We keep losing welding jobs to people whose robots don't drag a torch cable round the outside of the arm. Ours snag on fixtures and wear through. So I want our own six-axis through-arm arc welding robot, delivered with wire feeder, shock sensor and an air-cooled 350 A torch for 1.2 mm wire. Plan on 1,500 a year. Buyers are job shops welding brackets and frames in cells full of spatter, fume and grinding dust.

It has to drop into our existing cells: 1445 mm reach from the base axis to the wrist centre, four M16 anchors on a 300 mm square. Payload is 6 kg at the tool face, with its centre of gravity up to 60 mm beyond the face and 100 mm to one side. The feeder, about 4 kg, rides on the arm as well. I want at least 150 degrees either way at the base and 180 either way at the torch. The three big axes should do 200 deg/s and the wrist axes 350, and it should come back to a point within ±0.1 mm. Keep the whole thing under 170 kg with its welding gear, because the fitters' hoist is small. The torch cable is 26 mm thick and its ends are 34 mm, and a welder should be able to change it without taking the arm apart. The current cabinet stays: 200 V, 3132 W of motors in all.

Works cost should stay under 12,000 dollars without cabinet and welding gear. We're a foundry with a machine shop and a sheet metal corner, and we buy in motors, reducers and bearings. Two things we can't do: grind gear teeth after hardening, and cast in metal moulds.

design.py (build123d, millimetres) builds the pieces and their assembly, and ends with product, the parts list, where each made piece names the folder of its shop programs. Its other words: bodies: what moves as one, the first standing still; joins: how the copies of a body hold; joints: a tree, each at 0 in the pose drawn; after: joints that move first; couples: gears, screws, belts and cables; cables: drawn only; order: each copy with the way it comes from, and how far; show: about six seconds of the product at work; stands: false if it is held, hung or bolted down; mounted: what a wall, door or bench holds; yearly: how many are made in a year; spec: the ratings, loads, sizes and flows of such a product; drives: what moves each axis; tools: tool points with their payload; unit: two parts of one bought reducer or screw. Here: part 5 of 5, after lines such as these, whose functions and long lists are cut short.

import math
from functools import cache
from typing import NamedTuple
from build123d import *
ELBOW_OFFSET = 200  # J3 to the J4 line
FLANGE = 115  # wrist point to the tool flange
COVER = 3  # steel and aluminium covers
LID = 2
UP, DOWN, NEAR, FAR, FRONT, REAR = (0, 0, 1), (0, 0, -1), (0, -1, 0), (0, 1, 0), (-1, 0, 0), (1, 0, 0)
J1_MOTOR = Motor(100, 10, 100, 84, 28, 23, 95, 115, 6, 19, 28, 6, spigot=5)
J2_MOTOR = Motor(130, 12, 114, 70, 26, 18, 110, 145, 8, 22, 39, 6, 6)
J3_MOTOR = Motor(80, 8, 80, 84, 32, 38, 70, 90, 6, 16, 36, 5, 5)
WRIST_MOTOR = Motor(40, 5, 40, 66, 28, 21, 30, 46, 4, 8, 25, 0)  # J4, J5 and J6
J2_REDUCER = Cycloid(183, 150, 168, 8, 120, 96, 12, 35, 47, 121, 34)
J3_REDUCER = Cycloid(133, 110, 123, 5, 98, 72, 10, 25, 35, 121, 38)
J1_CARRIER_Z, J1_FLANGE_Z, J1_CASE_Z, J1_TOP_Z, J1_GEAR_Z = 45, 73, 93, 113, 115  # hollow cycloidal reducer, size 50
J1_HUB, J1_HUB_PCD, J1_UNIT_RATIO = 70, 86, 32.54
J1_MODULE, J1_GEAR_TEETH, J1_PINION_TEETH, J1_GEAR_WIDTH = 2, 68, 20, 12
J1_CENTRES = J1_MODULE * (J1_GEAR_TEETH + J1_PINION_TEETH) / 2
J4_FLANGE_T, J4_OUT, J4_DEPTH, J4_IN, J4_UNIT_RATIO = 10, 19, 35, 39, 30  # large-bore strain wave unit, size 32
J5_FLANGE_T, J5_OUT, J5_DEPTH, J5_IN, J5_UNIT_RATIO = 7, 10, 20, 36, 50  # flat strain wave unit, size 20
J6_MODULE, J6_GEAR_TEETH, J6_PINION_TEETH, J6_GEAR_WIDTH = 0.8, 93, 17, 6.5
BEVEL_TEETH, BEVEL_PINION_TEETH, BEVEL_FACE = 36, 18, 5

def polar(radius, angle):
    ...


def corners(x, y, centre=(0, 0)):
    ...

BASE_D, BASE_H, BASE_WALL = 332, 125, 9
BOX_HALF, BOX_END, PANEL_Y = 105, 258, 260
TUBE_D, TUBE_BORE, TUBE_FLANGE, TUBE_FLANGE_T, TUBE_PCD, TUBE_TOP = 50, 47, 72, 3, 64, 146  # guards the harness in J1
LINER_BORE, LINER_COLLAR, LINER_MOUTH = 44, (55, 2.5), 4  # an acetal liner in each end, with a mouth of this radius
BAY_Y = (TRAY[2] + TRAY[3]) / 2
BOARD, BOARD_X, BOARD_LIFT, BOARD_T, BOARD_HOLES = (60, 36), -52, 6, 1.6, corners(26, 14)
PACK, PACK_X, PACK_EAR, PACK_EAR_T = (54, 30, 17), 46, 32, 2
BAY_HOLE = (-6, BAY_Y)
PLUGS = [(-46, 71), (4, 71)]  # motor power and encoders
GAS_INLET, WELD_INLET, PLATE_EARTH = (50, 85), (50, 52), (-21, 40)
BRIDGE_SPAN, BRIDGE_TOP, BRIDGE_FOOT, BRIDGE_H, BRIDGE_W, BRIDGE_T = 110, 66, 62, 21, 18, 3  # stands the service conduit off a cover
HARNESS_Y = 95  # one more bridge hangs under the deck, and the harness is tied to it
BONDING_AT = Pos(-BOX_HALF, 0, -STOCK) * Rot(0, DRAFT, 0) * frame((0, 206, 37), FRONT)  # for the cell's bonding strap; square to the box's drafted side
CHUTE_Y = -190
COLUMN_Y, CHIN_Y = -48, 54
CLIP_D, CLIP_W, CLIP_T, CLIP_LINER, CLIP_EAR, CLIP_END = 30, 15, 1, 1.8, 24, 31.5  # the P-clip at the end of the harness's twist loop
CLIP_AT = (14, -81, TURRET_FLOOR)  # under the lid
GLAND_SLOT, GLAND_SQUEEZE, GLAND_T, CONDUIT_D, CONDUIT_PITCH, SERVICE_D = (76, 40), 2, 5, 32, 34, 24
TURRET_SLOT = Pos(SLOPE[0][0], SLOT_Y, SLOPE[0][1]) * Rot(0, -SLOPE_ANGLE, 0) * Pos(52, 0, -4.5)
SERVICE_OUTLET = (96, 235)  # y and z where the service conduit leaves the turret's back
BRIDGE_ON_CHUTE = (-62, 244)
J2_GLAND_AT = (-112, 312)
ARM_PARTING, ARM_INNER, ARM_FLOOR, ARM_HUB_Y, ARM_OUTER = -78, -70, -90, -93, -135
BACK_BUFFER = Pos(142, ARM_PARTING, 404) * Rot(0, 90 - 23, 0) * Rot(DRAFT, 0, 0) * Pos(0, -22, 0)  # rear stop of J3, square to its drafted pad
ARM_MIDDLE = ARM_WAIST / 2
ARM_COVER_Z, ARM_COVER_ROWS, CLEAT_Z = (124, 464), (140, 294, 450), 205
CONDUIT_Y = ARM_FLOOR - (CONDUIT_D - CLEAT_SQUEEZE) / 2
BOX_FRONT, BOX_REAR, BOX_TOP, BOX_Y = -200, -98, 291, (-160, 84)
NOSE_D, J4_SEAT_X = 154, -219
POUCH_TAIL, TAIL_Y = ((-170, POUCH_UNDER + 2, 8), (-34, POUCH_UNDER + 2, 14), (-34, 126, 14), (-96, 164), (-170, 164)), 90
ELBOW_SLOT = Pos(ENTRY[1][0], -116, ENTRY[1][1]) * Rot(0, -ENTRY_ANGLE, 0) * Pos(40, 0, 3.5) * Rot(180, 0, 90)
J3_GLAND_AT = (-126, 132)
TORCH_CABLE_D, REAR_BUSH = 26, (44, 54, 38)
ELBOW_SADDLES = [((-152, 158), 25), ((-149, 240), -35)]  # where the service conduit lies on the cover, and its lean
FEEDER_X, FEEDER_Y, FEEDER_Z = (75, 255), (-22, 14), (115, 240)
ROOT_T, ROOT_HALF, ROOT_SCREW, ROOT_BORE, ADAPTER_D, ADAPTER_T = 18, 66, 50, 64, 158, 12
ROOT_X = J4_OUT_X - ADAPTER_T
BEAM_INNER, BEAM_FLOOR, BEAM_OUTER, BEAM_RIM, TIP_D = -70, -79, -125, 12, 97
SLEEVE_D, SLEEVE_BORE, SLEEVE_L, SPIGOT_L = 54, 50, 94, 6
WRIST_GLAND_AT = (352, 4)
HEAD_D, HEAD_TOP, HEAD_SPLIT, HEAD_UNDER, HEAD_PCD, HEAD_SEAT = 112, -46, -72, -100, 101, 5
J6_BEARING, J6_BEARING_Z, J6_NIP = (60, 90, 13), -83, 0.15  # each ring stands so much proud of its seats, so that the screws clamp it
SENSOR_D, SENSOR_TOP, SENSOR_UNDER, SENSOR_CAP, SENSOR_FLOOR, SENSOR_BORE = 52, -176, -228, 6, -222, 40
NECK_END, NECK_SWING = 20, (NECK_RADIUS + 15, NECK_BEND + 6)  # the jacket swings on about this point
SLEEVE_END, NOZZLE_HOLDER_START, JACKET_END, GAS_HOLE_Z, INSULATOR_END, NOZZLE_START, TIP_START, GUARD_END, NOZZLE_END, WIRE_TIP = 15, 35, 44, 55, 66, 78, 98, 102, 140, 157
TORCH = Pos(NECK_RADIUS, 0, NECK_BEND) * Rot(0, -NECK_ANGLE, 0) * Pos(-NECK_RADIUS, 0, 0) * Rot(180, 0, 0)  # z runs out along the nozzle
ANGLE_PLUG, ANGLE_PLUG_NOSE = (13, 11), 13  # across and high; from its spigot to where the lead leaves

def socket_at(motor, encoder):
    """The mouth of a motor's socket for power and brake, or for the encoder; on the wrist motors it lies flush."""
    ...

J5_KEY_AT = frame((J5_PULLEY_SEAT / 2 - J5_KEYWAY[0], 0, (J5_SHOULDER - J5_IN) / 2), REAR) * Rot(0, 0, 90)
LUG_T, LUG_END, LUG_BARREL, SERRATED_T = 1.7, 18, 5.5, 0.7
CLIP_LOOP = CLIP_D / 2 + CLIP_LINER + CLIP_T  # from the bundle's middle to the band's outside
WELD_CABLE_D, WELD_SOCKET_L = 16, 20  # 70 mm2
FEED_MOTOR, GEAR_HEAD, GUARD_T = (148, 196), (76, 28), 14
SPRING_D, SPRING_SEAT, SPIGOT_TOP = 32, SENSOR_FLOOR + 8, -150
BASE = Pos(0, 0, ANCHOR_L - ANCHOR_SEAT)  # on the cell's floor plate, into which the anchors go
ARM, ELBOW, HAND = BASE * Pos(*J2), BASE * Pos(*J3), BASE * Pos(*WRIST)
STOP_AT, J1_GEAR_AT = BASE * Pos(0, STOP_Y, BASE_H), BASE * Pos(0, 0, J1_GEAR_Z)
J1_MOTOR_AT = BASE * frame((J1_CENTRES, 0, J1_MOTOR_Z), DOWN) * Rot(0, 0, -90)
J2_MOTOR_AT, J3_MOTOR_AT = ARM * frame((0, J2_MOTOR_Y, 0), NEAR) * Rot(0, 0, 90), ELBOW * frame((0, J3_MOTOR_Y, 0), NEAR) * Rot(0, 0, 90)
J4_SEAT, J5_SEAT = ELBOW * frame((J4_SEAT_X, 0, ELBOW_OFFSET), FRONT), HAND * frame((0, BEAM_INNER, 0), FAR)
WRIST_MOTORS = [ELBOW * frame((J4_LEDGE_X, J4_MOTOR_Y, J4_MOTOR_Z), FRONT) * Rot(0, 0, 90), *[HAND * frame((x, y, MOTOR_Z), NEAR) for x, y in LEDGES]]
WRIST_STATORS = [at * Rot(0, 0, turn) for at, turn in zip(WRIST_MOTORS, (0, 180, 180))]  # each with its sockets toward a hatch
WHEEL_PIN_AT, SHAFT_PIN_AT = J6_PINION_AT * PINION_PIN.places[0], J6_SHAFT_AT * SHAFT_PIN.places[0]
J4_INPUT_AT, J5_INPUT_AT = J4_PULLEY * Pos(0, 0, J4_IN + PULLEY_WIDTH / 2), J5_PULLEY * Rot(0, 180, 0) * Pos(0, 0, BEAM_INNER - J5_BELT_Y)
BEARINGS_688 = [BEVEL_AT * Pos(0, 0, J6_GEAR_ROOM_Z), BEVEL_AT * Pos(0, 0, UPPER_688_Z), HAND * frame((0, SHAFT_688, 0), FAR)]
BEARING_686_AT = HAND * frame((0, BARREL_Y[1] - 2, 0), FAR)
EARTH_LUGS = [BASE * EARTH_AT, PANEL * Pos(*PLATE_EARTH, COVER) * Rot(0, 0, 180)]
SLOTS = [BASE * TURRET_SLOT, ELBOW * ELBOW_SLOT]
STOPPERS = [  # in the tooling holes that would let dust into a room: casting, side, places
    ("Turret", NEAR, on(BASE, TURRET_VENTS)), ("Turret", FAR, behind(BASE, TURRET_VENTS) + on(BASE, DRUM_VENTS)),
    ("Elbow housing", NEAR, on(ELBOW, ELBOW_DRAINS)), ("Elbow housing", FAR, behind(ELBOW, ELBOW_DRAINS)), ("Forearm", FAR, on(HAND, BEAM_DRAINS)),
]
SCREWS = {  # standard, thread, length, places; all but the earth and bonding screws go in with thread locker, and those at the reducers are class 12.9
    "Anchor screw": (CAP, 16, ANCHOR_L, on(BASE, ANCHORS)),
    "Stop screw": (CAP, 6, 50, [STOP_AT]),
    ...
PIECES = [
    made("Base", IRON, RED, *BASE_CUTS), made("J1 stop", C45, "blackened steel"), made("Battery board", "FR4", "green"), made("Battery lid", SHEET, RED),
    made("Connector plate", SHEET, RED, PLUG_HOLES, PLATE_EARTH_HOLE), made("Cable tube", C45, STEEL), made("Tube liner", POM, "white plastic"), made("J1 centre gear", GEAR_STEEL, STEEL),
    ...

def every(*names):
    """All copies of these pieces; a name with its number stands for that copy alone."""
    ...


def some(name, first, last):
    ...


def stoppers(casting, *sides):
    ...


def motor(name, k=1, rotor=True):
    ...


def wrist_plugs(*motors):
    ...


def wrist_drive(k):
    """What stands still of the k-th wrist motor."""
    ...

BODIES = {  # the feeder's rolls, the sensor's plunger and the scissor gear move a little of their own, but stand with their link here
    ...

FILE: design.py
    "elbow": every("Elbow housing", "Elbow cover", "J4 cover", "Rear bush", "Cable gland-1", "Conduit gland-2", "J3 reducer case", "J3 case O-ring", "J3 motor O-ring", "J3 shaft seal",
                   "Feeder bracket", "Feeder body", "Feeder guard", "Feed rolls", "Feed motor", "J4 reducer housing", "J4 belt", "J3 case screw", "J3 motor screw", "J4 case screw",
                   "J4 cover screw", "J4 plug cover", "J4 plug cover screw", "Elbow cover screw", "Feeder bracket screw", "Feeder screw", "Feed motor screw", "Guard screw", "Grease plug-5")
             + some("Conduit clamp", 3, 4) + some("Conduit clamp screw", 5, 8)
             + motor("J3", rotor=False) + wrist_drive(1) + some("Saddle", 4, 5) + some("Saddle screw", 7, 10) + stoppers("Elbow housing"),
    "J4 input": every("J4 reducer input", "J4 pulley", "J4 pulley screw"),
    "J4 rotor": every("Wrist motor rotor-1", "J4 motor pulley", "Pulley screw-1"),
    "forearm": every("Forearm", "Forearm cover", "J4 reducer output", "J4 flange", "J4 sleeve", "Cable gland-2", "J5 reducer housing", "J5 belt", "J6 belt", "J4 flange screw",
                     "Root screw", "J5 case screw", "Forearm cover screw", "Wrist plug cover", "Wrist plug cover screw") + wrist_drive(2) + wrist_drive(3) + stoppers("Forearm"),
    "J5 input": every("J5 reducer input", "J5 key", "J5 pulley", "Pulley screw-4", "Bearing 688 outer-3", "J6 shaft seal", "J6 shaft shim", "J6 shaft circlip"),
    "J5 rotor": every("Wrist motor rotor-2", "J5 motor pulley", "Pulley screw-2"),
    "J6 rotor": every("Wrist motor rotor-3", "J6 motor pulley", "Pulley screw-3"),
    "wrist": every("Wrist housing", "Wrist cap", "Wrist head", "Filler plug", "Filler ring", "J5 reducer output", "Bearing 686 outer", "J6 bearing outer", "J6 lower seal", "J6 upper seal",
                   "J5 output screw", "Wrist cap screw", "Wrist head screw", "Wrist plate", "Wrist plate screw", "Grease plug-6", "Port screw") + some("Bearing 688 outer", 1, 2),
    "J6 shaft": every("J6 shaft", "J6 pulley", "Pulley screw-5", "Bevel pinion", "Bevel pinion pin", "Bearing 688 inner-3", "Bearing 686 inner"),
    "J6 pinion": every("J6 pinion", "Bevel wheel", "Bevel wheel pin", "Bevel wheel shim") + some("Bearing 688 inner", 1, 2),
    "torch": every("Hollow flange", "J6 gear", "J6 bearing inner", "Flange dowel", "Torch bracket", "Sensor insulator", "Sensor body", "Sensor cap", "Sensor spring", "Sensor plunger",
                   "Sensor boot", "Air elbow", "Torch cable end", "Torch neck", "Neck nut", "Tip holder", "Contact tip", "Torch insulator", "Nozzle", "J6 gear screw", "Bracket screw",
                   "Insulator screw", "Sensor screw", "Sensor cap screw", "Neck clamp screw", "J6 scissor gear", "Scissor pin", "Scissor spring", "J6 retainer", "Neck sleeve",
                   "Neck jacket", "Wire liner", "Neck plug", "Neck key", "Neck O-ring", "Neck washer", "Nozzle holder", "Spatter guard", "Insulator insert", "Insulator dowel", "Cable end cover",
                   "Sensor shroud"),
}


def hinge(name, on_body, moves, at, axis, travel=None):
    return {"name": name, "type": "hinge", "on": on_body, "moves": moves, "at": tuple(at), "axis": axis} | ({"range": travel} if travel else {})


def put(way, travel, *names):
    return {"put": every(*names), "from": way, "travel": travel}


def drive_in(*names):
    """Screws go in along their own axis; those of one step point the same way."""
    name, _, k = every(*names)[0].rpartition("-")
    standard, d, length, places = SCREWS[name]
    return put(tuple(round(v, 4) for v in Plane(places[int(k) - 1]).z_dir), length + 2, *names)


def group(name, first, *steps):
    return {"group": name, "steps": [{"put": every(*first)}, *steps]}


def fit(name, way, travel):
    return {"put": ["@" + name], "from": way, "travel": travel}


def wrist_motor_steps(k, way):
    name = f"J{k + 3} drive"
    return [group(name, motor("Wrist", k), put(way, 30, f"Motor plate-{k}"), drive_in(*some("Wrist motor screw", 4 * k - 3, 4 * k)),
                  put(way, 30, f"J{k + 3} motor pulley"), drive_in(f"Pulley screw-{k}")),
            fit(name, way, 160), drive_in(*some("Motor plate screw", 2 * k - 1, 2 * k))]


def cycloid_steps(j):
    return [put(NEAR, 40, f"{j} case O-ring"), put(NEAR, 90, f"{j} reducer case", f"{j} reducer output", f"{j} reducer input gear"), drive_in(f"{j} case screw"),
            put(FAR, 20, f"{j} shaft seal"), put(FAR, 20, f"{j} motor O-ring"), put(FAR, 50, *motor(j)), drive_in(f"{j} motor screw"), drive_in(f"{j} draw bolt")]


def saddle_steps(k):
    return [put(NEAR, 30, f"Saddle-{k}"), drive_in(*some("Saddle screw", 2 * k - 1, 2 * k))]


def outward(place):
    return tuple(round(v, 4) for v in Plane(place).z_dir)


def stop_up(casting):
    return [put(side, 10, *stoppers(name, side)) for name, side, _ in STOPPERS if name == casting]


def clamp_steps(k):
    """The rubber gland at one end of the conduits, and the two halves that hold them."""
    out = outward(SLOTS[k - 1])
    return [put(out, 25, f"Conduit gland-{k}"), {"put": some("Conduit clamp", 2 * k - 1, 2 * k), "path": [tuple(12 * v for v in out), (0, -100, 0)]},
            drive_in(*some("Conduit clamp screw", 4 * k - 3, 4 * k))]


def lay(belt_name):
    return {"put": every(belt_name), "in_place": "threaded"}


ORDER = [  # covers and the wrist's joint faces go on with liquid gasket
    group("turret", ["Turret"], *stop_up("Turret"), put(REAR, 45, "Service sleeve"), put(UP, 170, "Grease plug-1"), put(REAR, 20, "Grease plug-2"),
          put(DOWN, 60, "J1 tube seal"), put(DOWN, 20, "J1 case O-ring"),
          group("J1 reducer", ["J1 reducer case", "J1 reducer carrier", "J1 reducer input"], put(UP, 20, "J1 centre gear"), drive_in("J1 gear screw")),
          fit("J1 reducer", DOWN, 50), drive_in("J1 case screw")),
    group("pedestal", ["Base"], put(DOWN, 35, "Earth lug-1"), put(DOWN, 35, "Serrated washer-1"), drive_in("Earth screw"),
          put(outward(BONDING_AT), 10, "Serrated washer-3"), drive_in("Bonding screw"), put(REAR, 20, "J1 inlet plug"),
          put(UP, 90, "J1 carrier O-ring"), fit("turret", UP, 100), drive_in("J1 carrier screw"), put(DOWN, 40, "Cable tube O-ring"), put(DOWN, 160, "Cable tube"),
          drive_in("Cable tube screw"), put(DOWN, 100, "Tube liner-1"), {"put": ["Tube liner-2"], "path": [(0, 0, 65), (J1_CENTRES, 0, 0), (0, 0, 150)]},
          put(DOWN, 35, "Conduit bridge-4"), drive_in("Harness bridge screw")),
    {"put": ["@pedestal"]}, *[{"put": [f"Anchor screw-{k}"], "path": [(0, 0, 48), (x, y, 0)]} for k, (x, y) in enumerate(corners(100, 100), 1)],
    group("J1 drive", motor("J1"), put(DOWN, 30, "J1 pinion"), drive_in("J1 pinion screw")),
    put(UP, 170, "J1 motor O-ring"), fit("J1 drive", UP, 200), drive_in("J1 motor screw"),
    group("stop", ["J1 stop"], put(DOWN, 80, "J1 stop sleeve")), fit("stop", UP, 80), drive_in("Stop screw"),
    *cycloid_steps("J2"), group("lower arm", ["Lower arm"], put(FAR, 10, "Hub O-ring")), fit("lower arm", NEAR, 30), put(NEAR, 60, "J2 hub washer"), drive_in("J2 hub screw"),
    put(FRONT, 20, *some("Buffer", 1, 2)), put(outward(BACK_BUFFER), 20, "Buffer-3"), put(UP, 50, "Buffer-4"),
    group("elbow", ["Elbow housing"], *stop_up("Elbow housing"), *cycloid_steps("J3"),
          group("J4 reducer", ["J4 reducer housing", "J4 reducer output", "J4 reducer input"], put(REAR, 20, "J4 pulley"), drive_in("J4 pulley screw")),
          fit("J4 reducer", FRONT, 70), drive_in("J4 case screw"), *wrist_motor_steps(1, FRONT), lay("J4 belt"),
          put(FRONT, 40, "J4 cover"), drive_in("J4 cover screw"), put(FRONT, 20, "J4 flange"), drive_in("J4 flange screw"), put(FRONT, 110, "J4 sleeve"),
          put(REAR, 20, "Rear bush"), put(FAR, 20, "Cable gland-1"), put(FAR, 20, "Grease plug-5"), *clamp_steps(2)),
    fit("elbow", FAR, 12), put(NEAR, 60, "J3 hub washer"), drive_in("J3 hub screw"), put(NEAR, 30, *some("Grease plug", 3, 4)),
    group("head", ["Wrist head"], put(UP, 20, "J6 bearing outer", "J6 bearing inner"), put(DOWN, 20, "J6 lower seal"), put(DOWN, 60, "Hollow flange"),
          group("J6 gear", ["J6 gear"], put(UP, 10, "Scissor pin"), put(UP, 10, "J6 scissor gear"), put(UP, 10, "Scissor spring"), put(UP, 10, "J6 retainer")),
          fit("J6 gear", UP, 30), drive_in("J6 gear screw"), put(DOWN, 20, "Flange dowel")),
    group("wrist", ["Wrist housing"], put(DOWN, 30, "J6 upper seal"), put(DOWN, 30, "Bearing 688 outer-1", "Bearing 688 inner-1"), put(UP, 100, "Bearing 688 outer-2", "Bearing 688 inner-2"),
          put(UP, 100, "Bevel wheel shim-1"), {"put": ["Bevel wheel-1"], "path": [(0, 0, 2), (0, 45, 0)]},
          group("J6 pinion", ["J6 pinion"], put(UP, 60, "Bevel wheel shim-2")), fit("J6 pinion", DOWN, 70), put(FAR, 30, "Bevel wheel pin"),
          fit("head", DOWN, 30), drive_in("Wrist head screw"), drive_in("Port screw"),  # the service pin goes up through the port with the head, and is drawn before the port is shut
          put(UP, 5, "Filler ring"), put(UP, 20, "Filler plug"), put(FAR, 20, "Grease plug-6"), put(NEAR, 10, "Wrist plate"), drive_in("Wrist plate screw")),
    group("J6 shaft", ["J6 shaft"], put(FAR, 50, "Bevel pinion"), put(outward(SHAFT_PIN_AT), 15, "Bevel pinion pin")),
    group("J5 reducer", ["J5 reducer housing", "J5 reducer output", "J5 reducer input"], put(outward(J5_INPUT_AT * J5_KEY_AT), 10, "J5 key"), put(NEAR, 40, "J5 pulley"), drive_in("Pulley screw-4")),
    group("forearm", ["Forearm"], *stop_up("Forearm"), fit("J5 reducer", FAR, 50), drive_in("J5 case screw"), fit("wrist", FAR, 20), drive_in("J5 output screw"), fit("J6 shaft", NEAR, 110),
          put(NEAR, 40, "J6 shaft seal"), put(NEAR, 30, "Bearing 688 outer-3", "Bearing 688 inner-3"), put(NEAR, 30, "J6 shaft shim"), put(NEAR, 30, "J6 shaft circlip"),
          group("cap", ["Wrist cap"], put(NEAR, 10, "Bearing 686 outer", "Bearing 686 inner")),
          fit("cap", FAR, 15), drive_in("Wrist cap screw"), *wrist_motor_steps(2, NEAR), *wrist_motor_steps(3, NEAR), lay("J5 belt"),
          put(NEAR, 30, "J6 pulley"), drive_in("Pulley screw-5"), lay("J6 belt"), put(FAR, 20, "Cable gland-2")),
    fit("forearm", FRONT, 20), {"put": some("Root screw", 1, 2), "path": [(-32, 0, 0), (0, 0, -50), (0, -200, 0)]},
    {"put": some("Root screw", 3, 4), "path": [(-130, 0, 0), (0, 0, -20), (0, 250, 0)]}, put(NEAR, 20, "Forearm cover"), drive_in("Forearm cover screw"),
    put(UP, 40, *wrist_plugs(2, 3)), put(UP, 20, "Wrist plug cover"), drive_in("Wrist plug cover screw"),

    put(FAR, 30, *wrist_plugs(1)), put(FAR, 20, "J4 plug cover"), drive_in("J4 plug cover screw"),
    put(UP, 170, "Harness clip band", "Harness clip liner"), drive_in("Harness clip screw"),
    put(FAR, 20, "J2 cable gland"), *clamp_steps(1), put(UP, 20, "Turret lid"), drive_in("Turret lid screw"),
    group("chute cover", ["Chute cover"], put(NEAR, 20, "Conduit bridge-1"), drive_in("Chute bridge screw"), put(FAR, 12, "Chute bridge nut")),
    fit("chute cover", NEAR, 20), drive_in("Chute cover screw"),
    group("arm cover", ["Arm cover"], put(FAR, 30, "Conduit cleat"), put(NEAR, 10, "Cleat strap"), drive_in("Cleat screw")),
    fit("arm cover", NEAR, 40), put(NEAR, 20, "Conduit bridge-2", "Conduit bridge-3"), drive_in("Arm cover screw"), put(NEAR, 20, "Elbow cover"), drive_in("Elbow cover screw"),
    *[step for k in range(1, 6) for step in saddle_steps(k)],
    group("connector plate", ["Connector plate"], put(FAR, 30, "Power socket", "Encoder socket"), drive_in("Connector screw"),
          put(FAR, 30, "Gas inlet"), put(FAR, 30, "Welding socket", "Welding socket shell"), put(NEAR, 25, "Inlet nut", "Welding socket nut"),
          drive_in("Earth stud"), put(NEAR, 20, "Earth lug-2"), put(NEAR, 20, "Serrated washer-2"), put(NEAR, 20, "Earth nut")),
    fit("connector plate", FAR, 30), drive_in("Connector plate screw"),
    put(UP, 40, "Board spacer"), put(UP, 40, "Battery board"), drive_in("Board screw"), put(UP, 40, "Battery pack"), drive_in("Battery screw"), put(UP, 8, "Battery lid"), drive_in("Battery lid screw"),
    put(REAR, 20, "Feeder bracket"), drive_in("Feeder bracket screw"),
    group("feeder", ["Feeder body", "Feed rolls"], put(FAR, 20, "Feed motor"), drive_in("Feed motor screw"), put(NEAR, 20, "Feeder guard"), drive_in("Guard screw")),
    fit("feeder", UP, 80), drive_in("Feeder screw"),
    group("sensor", ["Sensor body", "Sensor cap", "Sensor spring", "Sensor plunger", "Sensor boot", "Air elbow"], drive_in("Sensor cap screw"),
          group("insulator", ["Sensor insulator"], put(REAR, 15, "Insulator insert"), put(REAR, 10, *some("Insulator dowel", 1, 2)), put(FRONT, 10, *some("Insulator dowel", 3, 4))),
          fit("insulator", REAR, 10), drive_in("Sensor screw"), put(UP, 25, "Torch cable end", "Cable end cover")),
    group("torch mount", ["Torch bracket"], fit("sensor", FRONT, 80), drive_in("Insulator screw")), fit("torch mount", DOWN, 20), drive_in("Bracket screw"),
    # all is silver soldered first; sleeve and washer are slid round the conductor's bend, and the bent jacket is swung on over its short leg
    group("conductor", ["Torch neck"], put(UP, 20, "Neck plug")),
    group("jacket", ["Neck jacket"], put(UP, 40, "Neck nut"), put(outward(TORCH), 60, "Nozzle holder")),
    {"group": "neck", "steps": [
          {"put": ["@conductor"]}, {"put": every("Neck sleeve"), "in_place": "threaded"}, {"put": every("Neck washer"), "along": "Neck sleeve-1"},
          fit("jacket", REAR, 30) | {"turn": {"at": tuple((HAND * Pos(NECK_SWING[0], 0, NECK_SWING[1])).position), "axis": NEAR, "angle": 70}},
          put(FRONT, 10, "Neck key"), put(UP, 15, "Neck O-ring"), *[put(outward(TORCH), 80, name) for name in ("Torch insulator", "Tip holder")]]},
    fit("neck", DOWN, 40), drive_in("Neck clamp screw"), {"put": every("Wire liner"), "in_place": "threaded"}, lay("Sensor shroud"),
    *[put(outward(TORCH), 80, name) for name in ("Contact tip", "Spatter guard", "Nozzle")],
]


def way(body, link, *points):
    """Points of a cable on one body, each a place and a direction in that link's frame."""
    return [[body, tuple(link.position + Vector(*p[:3])), tuple(Vector(*p[3:]).normalized())] for p in points]


def cable(d, *runs, finish="black rubber"):
    return {"d": d, "finish": finish, "through": [point for run in runs for point in run]}


def in_slot(slot, side, sense, depth=20, aside=0):
    """A place on a conduit's axis, so deep behind its clamp."""
    return (*(slot * Pos(side * CONDUIT_PITCH / 2, aside, -depth)).position, *(sense * v for v in outward(slot)))


CONDUIT_BOWS = {  # over the hub, the rear one outboard, before they drop into the arm's channel: the arm takes up this slack as it leans forward
    -1: ((-13, -148, -90, -0.4, 0.2, 1), (-4, -128, 10, 0.6, 0.3, 1)),
    1: ((4, -167, -55, -0.3, -0.1, 1), (40, -146, 75, 1.2, 0.6, 1)),
}
CONDUIT_NECKS = {-1: (-4, -142, 576, -0.7, -0.1, 1), 1: (20, -112, 582, -0.8, 0, 1)}


def conduit(side):
    """One of the two conduits from the turret to the elbow, with slack for J2; like the service conduit, it is drawn without its crests"""
    x = ARM_MIDDLE + side * CONDUIT_PITCH / 2
    return cable(CONDUIT_D - 1, way("turret", BASE, in_slot(TURRET_SLOT, side, 1), in_slot(TURRET_SLOT, side, 1, -LID)),
                 way("lower arm", ARM, *CONDUIT_BOWS[side], *[(x, CONDUIT_Y, z, *UP) for z in (CLEAT_Z - 20, CLEAT_Z, 440)], CONDUIT_NECKS[side]),
                 way("elbow", ELBOW, in_slot(ELBOW_SLOT, -side, -1, -LID), in_slot(ELBOW_SLOT, -side, -1)))


class Riser(NamedTuple):
    """A line through J1: its place on the connector plate (x, z), its way under the deck, and its lane in the cable tube and in the bundle (x, y)."""
    d: float
    inlet: tuple
    under_deck: tuple
    lane: tuple
    in_bundle: tuple = ()


# J1's lines are torsion cables for 360 deg/m, laid without twist at mid-range. Each is free for 0.7 m or more, from the bridge under the deck through the lined tube
# and round a loop in the turret, so that 170 deg wring it by 240 deg/m at most. Six go round as a bundle to the P-clip, and branch only beyond it; the welding
# cable goes round the other way to its sleeve. None comes nearer to the floor than 4
RISERS = {
    "welding": Riser(WELD_CABLE_D, WELD_INLET, ((24, 175, 15, -0.7, -1, -0.4), (4, HARNESS_Y, 21, -0.1, -1, 0), (0, 42, 12, 0, -1, 0), (0, 4, 30, 0, -0.8, 1)), (0, -9)),
    "arm": Riser(13, (PLUGS[0][0] + 6, PLUGS[0][1] - 7), ((-18, 160, 17, 0, -1, -0.2), (-23, HARNESS_Y, 21, 0, -1, -0.2), (-24, 61, 11, 0, -1, -0.1), (-16, 7, 26, 0.2, -0.8, 1)), (-15, -2), (-6.5, -1.5)),
    "encoders": Riser(12, PLUGS[1], ((34, 172, 26, -0.1, -1, -0.9), (24, HARNESS_Y, 19, 0, -1, 0), (25, 52, 10, 0, -1, 0), (16, 9, 26, -0.3, -0.8, 1)), (15, -2), (6.2, -1.2)),
    "J1": Riser(9, (PLUGS[0][0], PLUGS[0][1] + 9), ((16, 172, 24, 0.5, -1, -0.2), (15, HARNESS_Y, 24, 0, -1, -0.1), (11, 45, 15, 0.2, -1, 0.1), (9, 17, 27, -0.3, -0.9, 1)), (6, 7), (4.5, 9.3)),
    "J2": Riser(9, (PLUGS[0][0] - 8, PLUGS[0][1] - 5), ((-9, 178, 34, 0.1, -0.4, -1), (-7, HARNESS_Y, 20, -0.1, -1, 0.4), (-10, 44, 16, -0.1, -1, 0), (-9, 14, 30, 0.2, -0.8, 1)), (-6, 7), (-4.5, 9.4)),
    "gas": Riser(6, GAS_INLET, ((30, 188, 9, 0.4, -1, -0.2), (15, HARNESS_Y, 16, 0.2, -1, 0.1), (14, 64, 9, 0, -1, -0.1), (11, 1, 22, -0.1, -1, 1)), (11.5, -14.5), (3.2, -10.3)),
    "feeder": Riser(6, (PLUGS[0][0] + 10, PLUGS[0][1] + 7), ((-6, 182, 11, -0.3, -1, -0.4), (-14, HARNESS_Y, 16, 0, -1, 0), (-11, 37, 8, 0.1, -1, 0), (-9, -2, 26, 0, -0.8, 1)), (-11.5, -14.5), (-3, -10.6)),
}
LANE_Z = 74, TUBE_TOP + LINER_COLLAR[1]
TWIST_LOOP = ((2, 27, 198, 0, 1, 0.7), (-27, 84, 213, -1, 0.8, -0.2), (-96, 89, 196, -1, -0.6, -0.3), (-128, 25, 180, 0, -1, -0.2), (-86, -60, 164, 1, -0.8, -0.2))
IN_CLIP = [(CLIP_AT[0] + x, CLIP_AT[1], CLIP_AT[2] + CLIP_LOOP, *REAR) for x in (-CLIP_W / 2, CLIP_W / 2)]
POWER, SIGNAL, HOSE = "#d9731a rubber", "#2f6b3a rubber", "#2d62b5 rubber"


def round_loop(name):
    """A line keeps its place in the bundle, from the cable tube round the twist loop and through the clip."""
    aside, last, points = Vector(*RISERS[name].in_bundle), Vector(UP), []
    for p in (*TWIST_LOOP, *IN_CLIP):
        along = Vector(*p[3:]).normalized()
        if along != last:
            aside = aside.rotate(Axis((0, 0, 0), last.cross(along)), last.get_angle(along))
        points, last = points + [(*(Vector(*p[:3]) + aside), *along)], along
    return way("turret", BASE, *points)


def riser(name, *more, finish=POWER):
    """From the connector plate, through the bridge under the deck, past the heads of the carrier's screws, up the cable tube and round the twist loop."""
    d, (x, z), under_deck, lane, bundled = RISERS[name]
    return cable(d, way("base", BASE, (x, PANEL_Y + COVER - WELD_SOCKET_L, z, *NEAR), *under_deck, (*lane, LANE_Z[0], *UP)), way("turret", BASE, (*lane, LANE_Z[1], *UP)),
                 round_loop(name) if bundled else [], *more, finish=finish)


def into_plug(body, at, motor, encoder):
    """The end of a lead: in a motor's socket, or at the nose of a wrist motor's angle plug."""
    socket = at * socket_at(motor, encoder)
    if motor == WRIST_MOTOR:
        return way(body, Location(), (*(socket * Pos(-ANGLE_PLUG_NOSE, 0, ANGLE_PLUG[1] / 2)).position, *Plane(socket).x_dir))
    return way(body, Location(), (*socket.position, *Plane(at).y_dir))


def to_conduit(side, aside, *bends):
    """From the clip, round into one of the two conduits."""
    return way("turret", BASE, *bends, in_slot(TURRET_SLOT, side, 1, aside=aside))


def through_gland(at, wall, x, z, sense=1):
    """Two points of a lead in a gland that stands on a wall, toward +y; x and z are from its middle."""
    return [(at[0] + x, wall + y, at[1] + z, 0, sense, 0) for y in (-10, 22)[::sense]]


def harness(encoder):
    """The power and brake leads, or the encoder leads: J1 and J2 have their own, and a trunk to the elbow branches to the other four motors."""
    s, finish = (1, SIGNAL) if encoder else (-1, POWER)
    trunk, big, medium, small = (9, 5, 4, 4) if encoder else (13, 9, 7, 5.5)
    bends = {lead: points[encoder] for lead, points in LEAD_BENDS.items()}
    splice = way("elbow", ELBOW, bends["trunk in elbow"][-1])
    to_j1 = way("turret", BASE, *bends["J1"]) + into_plug("turret", J1_MOTOR_AT, J1_MOTOR, encoder)
    to_j2 = way("turret", BASE, *bends["J2"], *through_gland(J2_GLAND_AT, CHIN_Y, 4 * s, 0), *bends["J2 outside"]) + into_plug("turret", J2_MOTOR_AT, J2_MOTOR, encoder)
    to_elbow = to_conduit(-s, 4, *bends["trunk in turret"])
    if encoder:
        below = [riser("encoders", finish=finish), *[cable(d, round_loop("encoders")[-1:], run, finish=finish) for d, run in ((trunk, to_elbow), (big, to_j1), (big, to_j2))]]
    else:
        below = [riser("arm", to_elbow), riser("J1", to_j1), riser("J2", to_j2)]

    def to_wrist(k):
        lane, name = J4_LANES[encoder][k - 1], f"J{k + 4}"
        return cable(small, splice, way("elbow", ELBOW, *[(x, -18, ELBOW_OFFSET + lane, *FRONT) for x in (J4_SEAT_X - J4_OUT + SLEEVE_L - ADAPTER_T, J4_SEAT_X)]),
                     way("forearm", HAND, (ROOT_X - ROOT_T - 18, -18, lane, *FRONT), *through_gland(WRIST_GLAND_AT, BEAM_INNER, 3 * (3 - 2 * k), -3 * s, -1), *bends[name]),
                     into_plug("forearm", WRIST_STATORS[k], WRIST_MOTOR, encoder), finish=finish)

    return [
        *below, cable(trunk, way("elbow", ELBOW, in_slot(ELBOW_SLOT, s, -1, aside=4), *bends["trunk in elbow"]), finish=finish),
        cable(medium, splice, way("elbow", ELBOW, *bends["J3"], *through_gland(J3_GLAND_AT, TAIL_Y, 4 * s, -3.5), *bends["J3 outside"]),
              into_plug("elbow", J3_MOTOR_AT, J3_MOTOR, encoder), finish=finish if encoder else "black rubber"),
        cable(small, splice, way("elbow", ELBOW, *bends["J4"]), into_plug("elbow", WRIST_STATORS[0], WRIST_MOTOR, encoder), finish=finish),
        to_wrist(1), to_wrist(2),
    ]


J4_LANES = (3, 8.6), (-6.4, -2)  # beside the torch cable in J4: the power leads of J5 and J6, and their encoder leads
LEAD_BENDS = {  # points along the power lead, and along the encoder lead, each in its link's frame
    "J1": ([(91, -71, 193, 0, 0.2, 1), (-91, -60, 249, -0.2, 1, 0.2)], [(56, -102, 205, -0.2, -0.1, 1), (-4, -25, 263, 0.2, 1, 0.1)]),
    "J2": ([(72, -79, 190, 0.2, -0.3, 1), (-7, -74, 260, -1, 0.4, -0.1), (-98, -9, 290, -0.8, 1, 0.8)], [(53, -95, 192, 0, -0.3, 1), (-7, -71, 253, -1, 0.8, 0.1), (-96, 1, 294, -0.6, 1, 0.8)]),
    "J2 outside": ([(-45, 127, 384, 0.1, -0.4, 1)], [(-40, 134, 385, -0.1, 0, 1)]),
    "trunk in turret": ([(73, -104, 202, 0.1, -0.9, 1), (-22, -161, 225, -1, 0, -0.3)], [(63, -118, 179, 0.1, -1, 0.7), (-47, -154, 213, -1, 0, -0.1)]),
    "trunk in elbow": ([(-161, -107, 163, -1, -0.9, 0.8), (-163, -146, 225, 0.4, 0, 1)], [(-151, -118, 181, 0.1, 0.9, 1), (-132, -56, 201, 0.2, 1, -0.1)]),
    "J3": ([(-137, 12, 223, 0.1, 0.8, -1), (-130, 40, 144, 0.1, 0.8, -1)], [(-123, 19, 158, -0.2, 1, -0.7)]),
    "J3 outside": ([(-36, 155, 106, 1, -0.2, -0.2), (88, 124, 32, -0.1, -0.3, -1)], [(-40, 153, 114, 1, -0.1, -0.2), (83, 143, 30, -0.1, -0.1, -1)]),
    "J4": ([(-123, 20, 216, -0.2, 1, -0.9), (-106, 70, 147, 1, 0.6, -0.9)], [(-118, 30, 160, 0.4, 1, -0.6), (-76, 72, 134, 1, 0.6, -0.6)]),
    "J5": ([(398, -98, 51, 1, 0.5, 1), (405, -87, 66, 0, 0.9, 1), (406, -35, 101, -0.2, 1, 0.4), (376, -1, 118, -1, 0.3, 0.3)],
           [(389, -101, 25, 1, 0.1, 0.9), (410, -88, 64, 0.1, 0.7, 1), (408, -24, 95, -0.1, 1, 0.3), (377, 22, 116, -1, 0.4, 0.2)]),
    "J6": ([(396, -96, 67, 0.8, 0.4, 1), (401, -92, 74, 0.6, 0.7, 1), (409, -43, 108, -0.1, 1, 0.4)], [(391, -101, 11, 1, 0.1, 0.7), (407, -92, 67, -0.4, 0.6, 1), (406, -21, 101, 0.1, 1, 0.4)]),
}


def feeder_line(name, side, finish, in_turret, in_elbow, *end):
    """The gas hose or the feeder's lead: beside a trunk in its conduit, and out of the elbow to the feeder."""
    return [riser(name, to_conduit(side, -7, *in_turret), finish=finish),
            cable(RISERS[name].d, way("elbow", ELBOW, in_slot(ELBOW_SLOT, -side, -1, aside=-7), *in_elbow, *through_gland(J3_GLAND_AT, TAIL_Y, 3.5 * side, 4), *end), finish=finish)]


SERVICE_Y = ARM_OUTER - LID - BRIDGE_H - SERVICE_D / 2
ON_CHUTE, ON_ELBOW = CHUTE_Y - COVER - BRIDGE_H - SERVICE_D / 2, BOX_Y[0] - COVER - SERVICE_D / 2
BOARD_TOP = BASE_H + BOARD_LIFT + BOARD_T
# Supply, all from the cabinet, whose two-channel stop chain cuts the amplifiers and lets the brakes fall in:
#   motors    200 V three-phase, one amplifier each, 21 A peak at most   power socket, orange leads, motor plugs; 1.5 mm2 to J1 and J2, 0.75 to J3, 0.3 to the wrist
#   brakes    24 V 3 A, one output each                                  power socket, a pair in each orange lead, motor plugs
#   encoders  5 V 1 A and a serial pair each                             encoder socket, green harness, encoder plugs
#   memory    3.6 V from the lithium pack, by the battery board          battery leads, encoder socket
#   feeder    42 V 5 A motor, 24 V gas valve, shock sensor's contact     power socket, grey lead, main conduit; the sensor's pair goes on in the torch cable
#   welding   350 A in 70 mm2, alone in the service conduit              welding socket, feeder, torch cable, four braids across the sensor, neck plug, conductor, tip
#   gas       3 bar                                                      gas inlet, blue hose, main conduit, feeder's valve, torch cable, round the liner, nozzle
#   earth     6 mm2; a core to each motor earths its link                power socket, green and yellow leads, earth screw in the base and earth stud in its plate
CABLES = [
    *harness(False), *harness(True), conduit(-1), conduit(1),
    *feeder_line("gas", -1, HOSE, [(52, -113, 174, 0.2, -1, 0.3), (-48, -172, 200, -1, 0.1, 0.2)], [(-144, -117, 177, -0.1, 1, 0.7), (-139, 16, 155, -0.1, 1, -0.5)],
                 (-17, 156, 164, 1, -0.3, 0.2), (FEEDER_X[0] + 15, 60, FEED_MOTOR[1], *NEAR), (FEEDER_X[0] + 15, FEEDER_Y[1], FEED_MOTOR[1], *NEAR)),
    *feeder_line("feeder", 1, "grey rubber", [(53, -123, 197, -0.2, -1, 0.7), (-8, -168, 217, -1, -0.2, 0)], [(-147, -83, 176, -0.3, 1, 0.6), (-129, 9, 170, 0.3, 1, -0.6)],
                 (-22, 160, 152, 1, -0.1, 0.3), (FEED_MOTOR[0] - 24, 152, FEED_MOTOR[1], *REAR), (FEED_MOTOR[0], FEEDER_Y[1] + 110, FEED_MOTOR[1], *NEAR)),
    riser("welding", way("turret", BASE, (-5, -40, 206, -0.5, -1, 0.8), (-94, -79, 236, -1, 0.3, 0.2), (-145, -6, 241, 0, 1, -0.1), (-46, 92, 235, 1, 0.2, 0),
                         (48, *SERVICE_OUTLET, *REAR), (104, *SERVICE_OUTLET, *REAR)), finish="black rubber"),
    *[cable(4, way("base", BASE, (PLUGS[0][0] - 10 - 3 * k, PANEL_Y - 14, PLUGS[0][1] + 8 - 6 * k, *NEAR), bow),
            way("base", Location(), (*(lug * Pos(LUG_END, 0, LUG_BARREL / 2)).position, *-Plane(lug).x_dir)), finish="#9ab52d plastic")
      for k, (lug, bow) in enumerate(zip(EARTH_LUGS, ((-48, 214, 46, 0.2, 0, -1), (-66, 232, 56, -0.2, 0.2, -1))))],
    *[cable(1.6, way("base", BASE, (PACK_X - PACK[0] / 2, BAY_Y + y, BASE_H + 12, *FRONT), (BOARD_X + 18, BAY_Y + y + 6, BOARD_TOP + 7, -0.5, 0, -1)), finish=colour)
      for y, colour in ((-1, "red plastic"), (1, "black plastic"))],
    cable(4, way("base", BASE, (BOARD_X + 18, BAY_Y - 6, BOARD_TOP + 7, 0.4, 0, 1), (*BAY_HOLE, BASE_H + 4, *DOWN), (*BAY_HOLE, BASE_H - 12, *DOWN), (PLUGS[1][0], PANEL_Y - 12, PLUGS[1][1] + 10, 0, 1, -0.3))),
    cable(SERVICE_D - 1, way("turret", BASE, (104, *SERVICE_OUTLET, *REAR), (150, *SERVICE_OUTLET, *REAR), (205, -10, 238, 0, -1, 0), (125, -158, 226, -0.75, -0.6, -0.15),
                             (5, ON_CHUTE + 6, 188, -1, -0.1, 0), (BRIDGE_ON_CHUTE[0], ON_CHUTE, BRIDGE_ON_CHUTE[1], *UP)),
          way("lower arm", ARM, (8, -286, -14, -0.15, 0.1, 1), *[(ARM_MIDDLE, SERVICE_Y, z, *UP) for z in ARM_COVER_ROWS[::2]], (82, -176, 560, -0.3, 0, 1)),
          way("elbow", ELBOW, (-60, -180, 76, -0.9, 0, 0.4), *[(x, ON_ELBOW, z, -math.sin(math.radians(lean)), 0, math.cos(math.radians(lean))) for (x, z), lean in ELBOW_SADDLES],
              (-68, -172, 296, 0.9, 0.3, 0.4), (110, -116, 364, 0.9, 0.3, 0.25), (255, -58, 368, 0.2, 0.7, -0.7), (165, -8, 280, -0.8, 0.2, -0.55), (112, -4, 242, -0.8, 0, -0.55)), finish="dark grey rubber"),
    cable(TORCH_CABLE_D, way("elbow", ELBOW, (FEEDER_X[0] - 28, 0, ELBOW_OFFSET, *FRONT), (BOX_REAR, 0, ELBOW_OFFSET, *FRONT)),
          way("forearm", HAND, (ROOT_X - ROOT_T - 20, 5, 3, -1, 0, 0.1), (270, 0, 41, -1, 0, 0.15), (90, 0, 44, -1, 0, -0.15)), way("wrist", HAND, (0, 0, HEAD_TOP, *DOWN)), way("torch", HAND, (0, 0, -126, *DOWN))),
    *[cable(2, way("torch", HAND, (x, -SENSOR_D / 2 - 3, SENSOR_UNDER + 8, 0, -0.3, 1), (x - 4, -SENSOR_D / 2 - 5, SENSOR_TOP + 3, *UP), (x / 2, -14, -158, 0, 0.6, 0.8)), finish=colour)
      for x, colour in ((-3, "red plastic"), (7, "blue plastic"))],
    *[cable(5, way("torch", HAND, (*polar(8.5, a), SENSOR_TOP, *DOWN), (*polar(8.5, a + 40), (SENSOR_TOP + SPRING_SEAT) / 2, *DOWN), (*polar(8.5, a), SPRING_SEAT, *DOWN)), finish="copper")
      for a in range(0, 360, 90)],
]

product = {
    "name": "Six-axis through-arm arc welding robot",
    "yearly": 1500,
    "pieces": {name: {word: value for word, value in entry.items() if value != []} for entries in PIECES for name, entry in entries.items()},
    "bodies": BODIES,
    "joins": [*[[a, b, "press"] for a, b in (  # the small bearings' inner rings sit on k5 journals, drawn at their nominal size
        ("J1 tube seal-1", "Turret-1"), ("J2 shaft seal-1", "Turret-1"), ("J3 shaft seal-1", "Elbow housing-1"), ("J6 lower seal-1", "Wrist head-1"),
        ("J6 upper seal-1", "Wrist housing-1"), ("Conduit gland-1", "Turret-1"), ("Conduit gland-2", "Elbow housing-1"), ("Service sleeve-1", "Turret-1"),
        ("J4 sleeve-1", "J4 flange-1"), ("Flange dowel-1", "Hollow flange-1"), ("Bearing 688 outer-1", "Wrist housing-1"), ("Bearing 688 outer-2", "Wrist housing-1"),
        ("Bearing 688 outer-3", "J5 reducer input-1"), ("Bearing 686 outer-1", "Wrist cap-1"), ("Bearing 688 inner-1", "J6 pinion-1"), ("Bearing 688 inner-2", "J6 pinion-1"),
        ("Bearing 688 inner-3", "J6 shaft-1"), ("Bearing 686 inner-1", "J6 shaft-1"), ("Bevel wheel pin-1", "J6 pinion-1"), ("Bevel wheel pin-1", "Bevel wheel-1"),
        ("Bevel pinion pin-1", "J6 shaft-1"), ("Bevel pinion pin-1", "Bevel pinion-1"), ("J6 shaft seal-1", "J5 reducer input-1"), ("Neck key-1", "Neck plug-1"),
        ("Sensor shroud-1", "Sensor body-1"),
        *[(pin, "J6 gear-1") for pin in every("Scissor pin")], *[(pin, "Sensor insulator-1") for pin in every("Insulator dowel")],
        *[(liner, "Cable tube-1") for liner in every("Tube liner")],
        *[(plug, f"Wrist motor {part}-{k}") for k in (1, 2, 3) for plug, part in zip(wrist_plugs(k), ("brake", "encoder"))])],
        *[[copy, f"{name}-1", "press"] for name, side, _ in STOPPERS for copy in stoppers(name, side)],
        ["Rear bush-1", "Elbow housing-1", "snap"], ["Torch cable end-1", "Sensor cap-1", "clamp"], ["Neck plug-1", "Sensor plunger-1", "clamp"],
        ["Neck nut-1", "Neck jacket-1", "solder"], ["Nozzle holder-1", "Neck jacket-1", "solder"], ["Neck plug-1", "Torch neck-1", "solder"]],  # silver solder
    "joints": [
        hinge("J1", "base", "turret", (BASE * Pos(0, 0, J1_CASE_Z)).position, UP, [-80, 260]),  # +-170 about the base's front; the arm stands at -90
        hinge("J2", "turret", "lower arm", ARM.position, FAR, [-155, 90]),
        # J3 folds right down only with the torch turned up. Its range is against the lower arm; the controller reads it from the level, with J2, as -170 to +245
        hinge("J3", "lower arm", "elbow", ELBOW.position, FAR, [-80, 155]) | {"after": {"J5": 180}},
        hinge("J4", "elbow", "forearm", J4_SEAT.position, FRONT, [-155, 155]),
        hinge("J5", "forearm", "wrist", HAND.position, FAR, [-45, 225]),
        hinge("J6", "wrist", "torch", (HAND * Pos(0, 0, J6_BEARING_Z)).position, DOWN, [-205, 205]),
        hinge("J1 gear", "turret", "J1 gear", J1_GEAR_AT.position, UP), hinge("J1 rotor", "turret", "J1 rotor", J1_MOTOR_AT.position, UP),
        hinge("J2 rotor", "turret", "J2 rotor", J2_MOTOR_AT.position, FAR), hinge("J3 rotor", "elbow", "J3 rotor", J3_MOTOR_AT.position, FAR),
        hinge("J4 input", "elbow", "J4 input", J4_SEAT.position, FRONT), hinge("J4 rotor", "elbow", "J4 rotor", WRIST_MOTORS[0].position, FRONT),
        hinge("J5 input", "forearm", "J5 input", J5_SEAT.position, FAR), hinge("J5 rotor", "forearm", "J5 rotor", WRIST_MOTORS[1].position, FAR),
        hinge("J6 pinion", "wrist", "J6 pinion", BEARINGS_688[1].position, DOWN), hinge("J6 shaft", "wrist", "J6 shaft", BEARING_686_AT.position, FAR),
        hinge("J6 rotor", "forearm", "J6 rotor", WRIST_MOTORS[2].position, FAR),
    ],
    "couples": [
        {"follows": "J1 gear", "drive": "J1", "ratio": -J1_UNIT_RATIO, "between": ["J1 reducer input-1", "J1 reducer carrier-1"], "unit": True},
        {"follows": "J1 rotor", "drive": "J1 gear", "ratio": -J1_GEAR_TEETH / J1_PINION_TEETH, "between": ["J1 pinion-1", "J1 centre gear-1"]},
        {"follows": "J2 rotor", "drive": "J2", "ratio": J2_REDUCER.ratio, "between": ["J2 reducer input gear-1", "J2 reducer output-1"], "unit": True},
        {"follows": "J3 rotor", "drive": "J3", "ratio": -J3_REDUCER.ratio, "between": ["J3 reducer input gear-1", "J3 reducer output-1"], "unit": True},
        {"follows": "J4 input", "drive": "J4", "ratio": -J4_UNIT_RATIO, "between": ["J4 reducer input-1", "J4 reducer output-1"], "unit": True},
        {"follows": "J4 rotor", "drive": "J4 input", "between": ["J4 motor pulley-1", "J4 pulley-1"], "belt": "J4 belt-1"},
        {"follows": "J5 input", "drive": "J5", "ratio": -J5_UNIT_RATIO, "between": ["J5 reducer input-1", "J5 reducer output-1"], "unit": True},
        {"follows": "J5 rotor", "drive": "J5 input", "between": ["J5 motor pulley-1", "J5 pulley-1"], "belt": "J5 belt-1"},
        {"follows": "J6 pinion", "drive": "J6", "ratio": -J6_GEAR_TEETH / J6_PINION_TEETH, "between": ["J6 pinion-1", "J6 gear-1"]},
        {"follows": "J6 shaft", "drive": "J6 pinion", "ratio": BEVEL_TEETH / BEVEL_PINION_TEETH, "between": ["Bevel pinion-1", "Bevel wheel-1"]},
        {"follows": "J6 rotor", "drive": "J6 shaft", "between": ["J6 motor pulley-1", "J6 pulley-1"], "belt": "J6 belt-1"},  # it turns with J5 too, which the controller cancels
    ],
    "drives": [  # motor torque x ratio x 0.8 (cycloidal) or 0.7 (strain wave); J5 is held to its reducer's rating, J6 to that of its pinion's bearings
        {"joint": "J1", "by": ["J1 motor stator-1", "J1 motor rotor-1"], "rated": 250, "peak": 750, "speed": 240, "brake": True},
        {"joint": "J2", "by": ["J2 motor stator-1", "J2 motor rotor-1"], "rated": 550, "peak": 1100, "speed": 240, "brake": True},
        {"joint": "J3", "by": ["J3 motor stator-1", "J3 motor rotor-1"], "rated": 184, "peak": 550, "speed": 230, "brake": True},
        {"joint": "J4", "by": ["Wrist motor stator-1", "Wrist motor rotor-1"], "rated": 22, "peak": 48, "speed": 430, "brake": True},
        {"joint": "J5", "by": ["Wrist motor stator-2", "Wrist motor rotor-2"], "rated": 17, "peak": 39, "speed": 430, "brake": True},
        {"joint": "J6", "by": ["Wrist motor stator-3", "Wrist motor rotor-3"], "rated": 9, "peak": 16, "speed": 630, "brake": True, "with": "J5"},
    ],
    "tools": [{"on": "Hollow flange-1", "at": tuple((HAND * Pos(0, 0, -FLANGE)).position), "payload_kg": 6}],
    "cables": CABLES,
    "order": ORDER,
    "show": [
        {"move": {"J1": -35, "J2": -15, "J3": -5, "J5": 20}, "seconds": 1},
        {"move": {"J2": -48, "J3": 8, "J4": 25, "J5": 50, "J6": -60}, "seconds": 1.2},
        {"move": {"J1": 40, "J4": -25, "J6": 60}, "seconds": 2.2, "steady": True},
        {"move": {"J1": 70, "J2": -10, "J3": 30, "J4": -70, "J5": 110, "J6": 170}, "seconds": 1.2},
        {"move": {"J1": 0, "J2": 0, "J3": 0, "J4": 0, "J5": 0, "J6": 0}, "seconds": 1.2},
    ],
    "stands": False,
    "mounted": every("Base", "Anchor screw"),
    "spec": {"grams": 152000, "volts": 200, "watts": 3132,  # 145 kg, and about 7 kg of feeder, sensor and torch
             "flows": [{"of": "shielding gas", "bar": 0.2, "bore": 2, "in": tuple((HAND * Pos(4.5, 0, SPIGOT_TOP + 9)).position), "out": tuple((HAND * TORCH * Pos(0, 0, NOZZLE_END - 2)).position)}]},
}
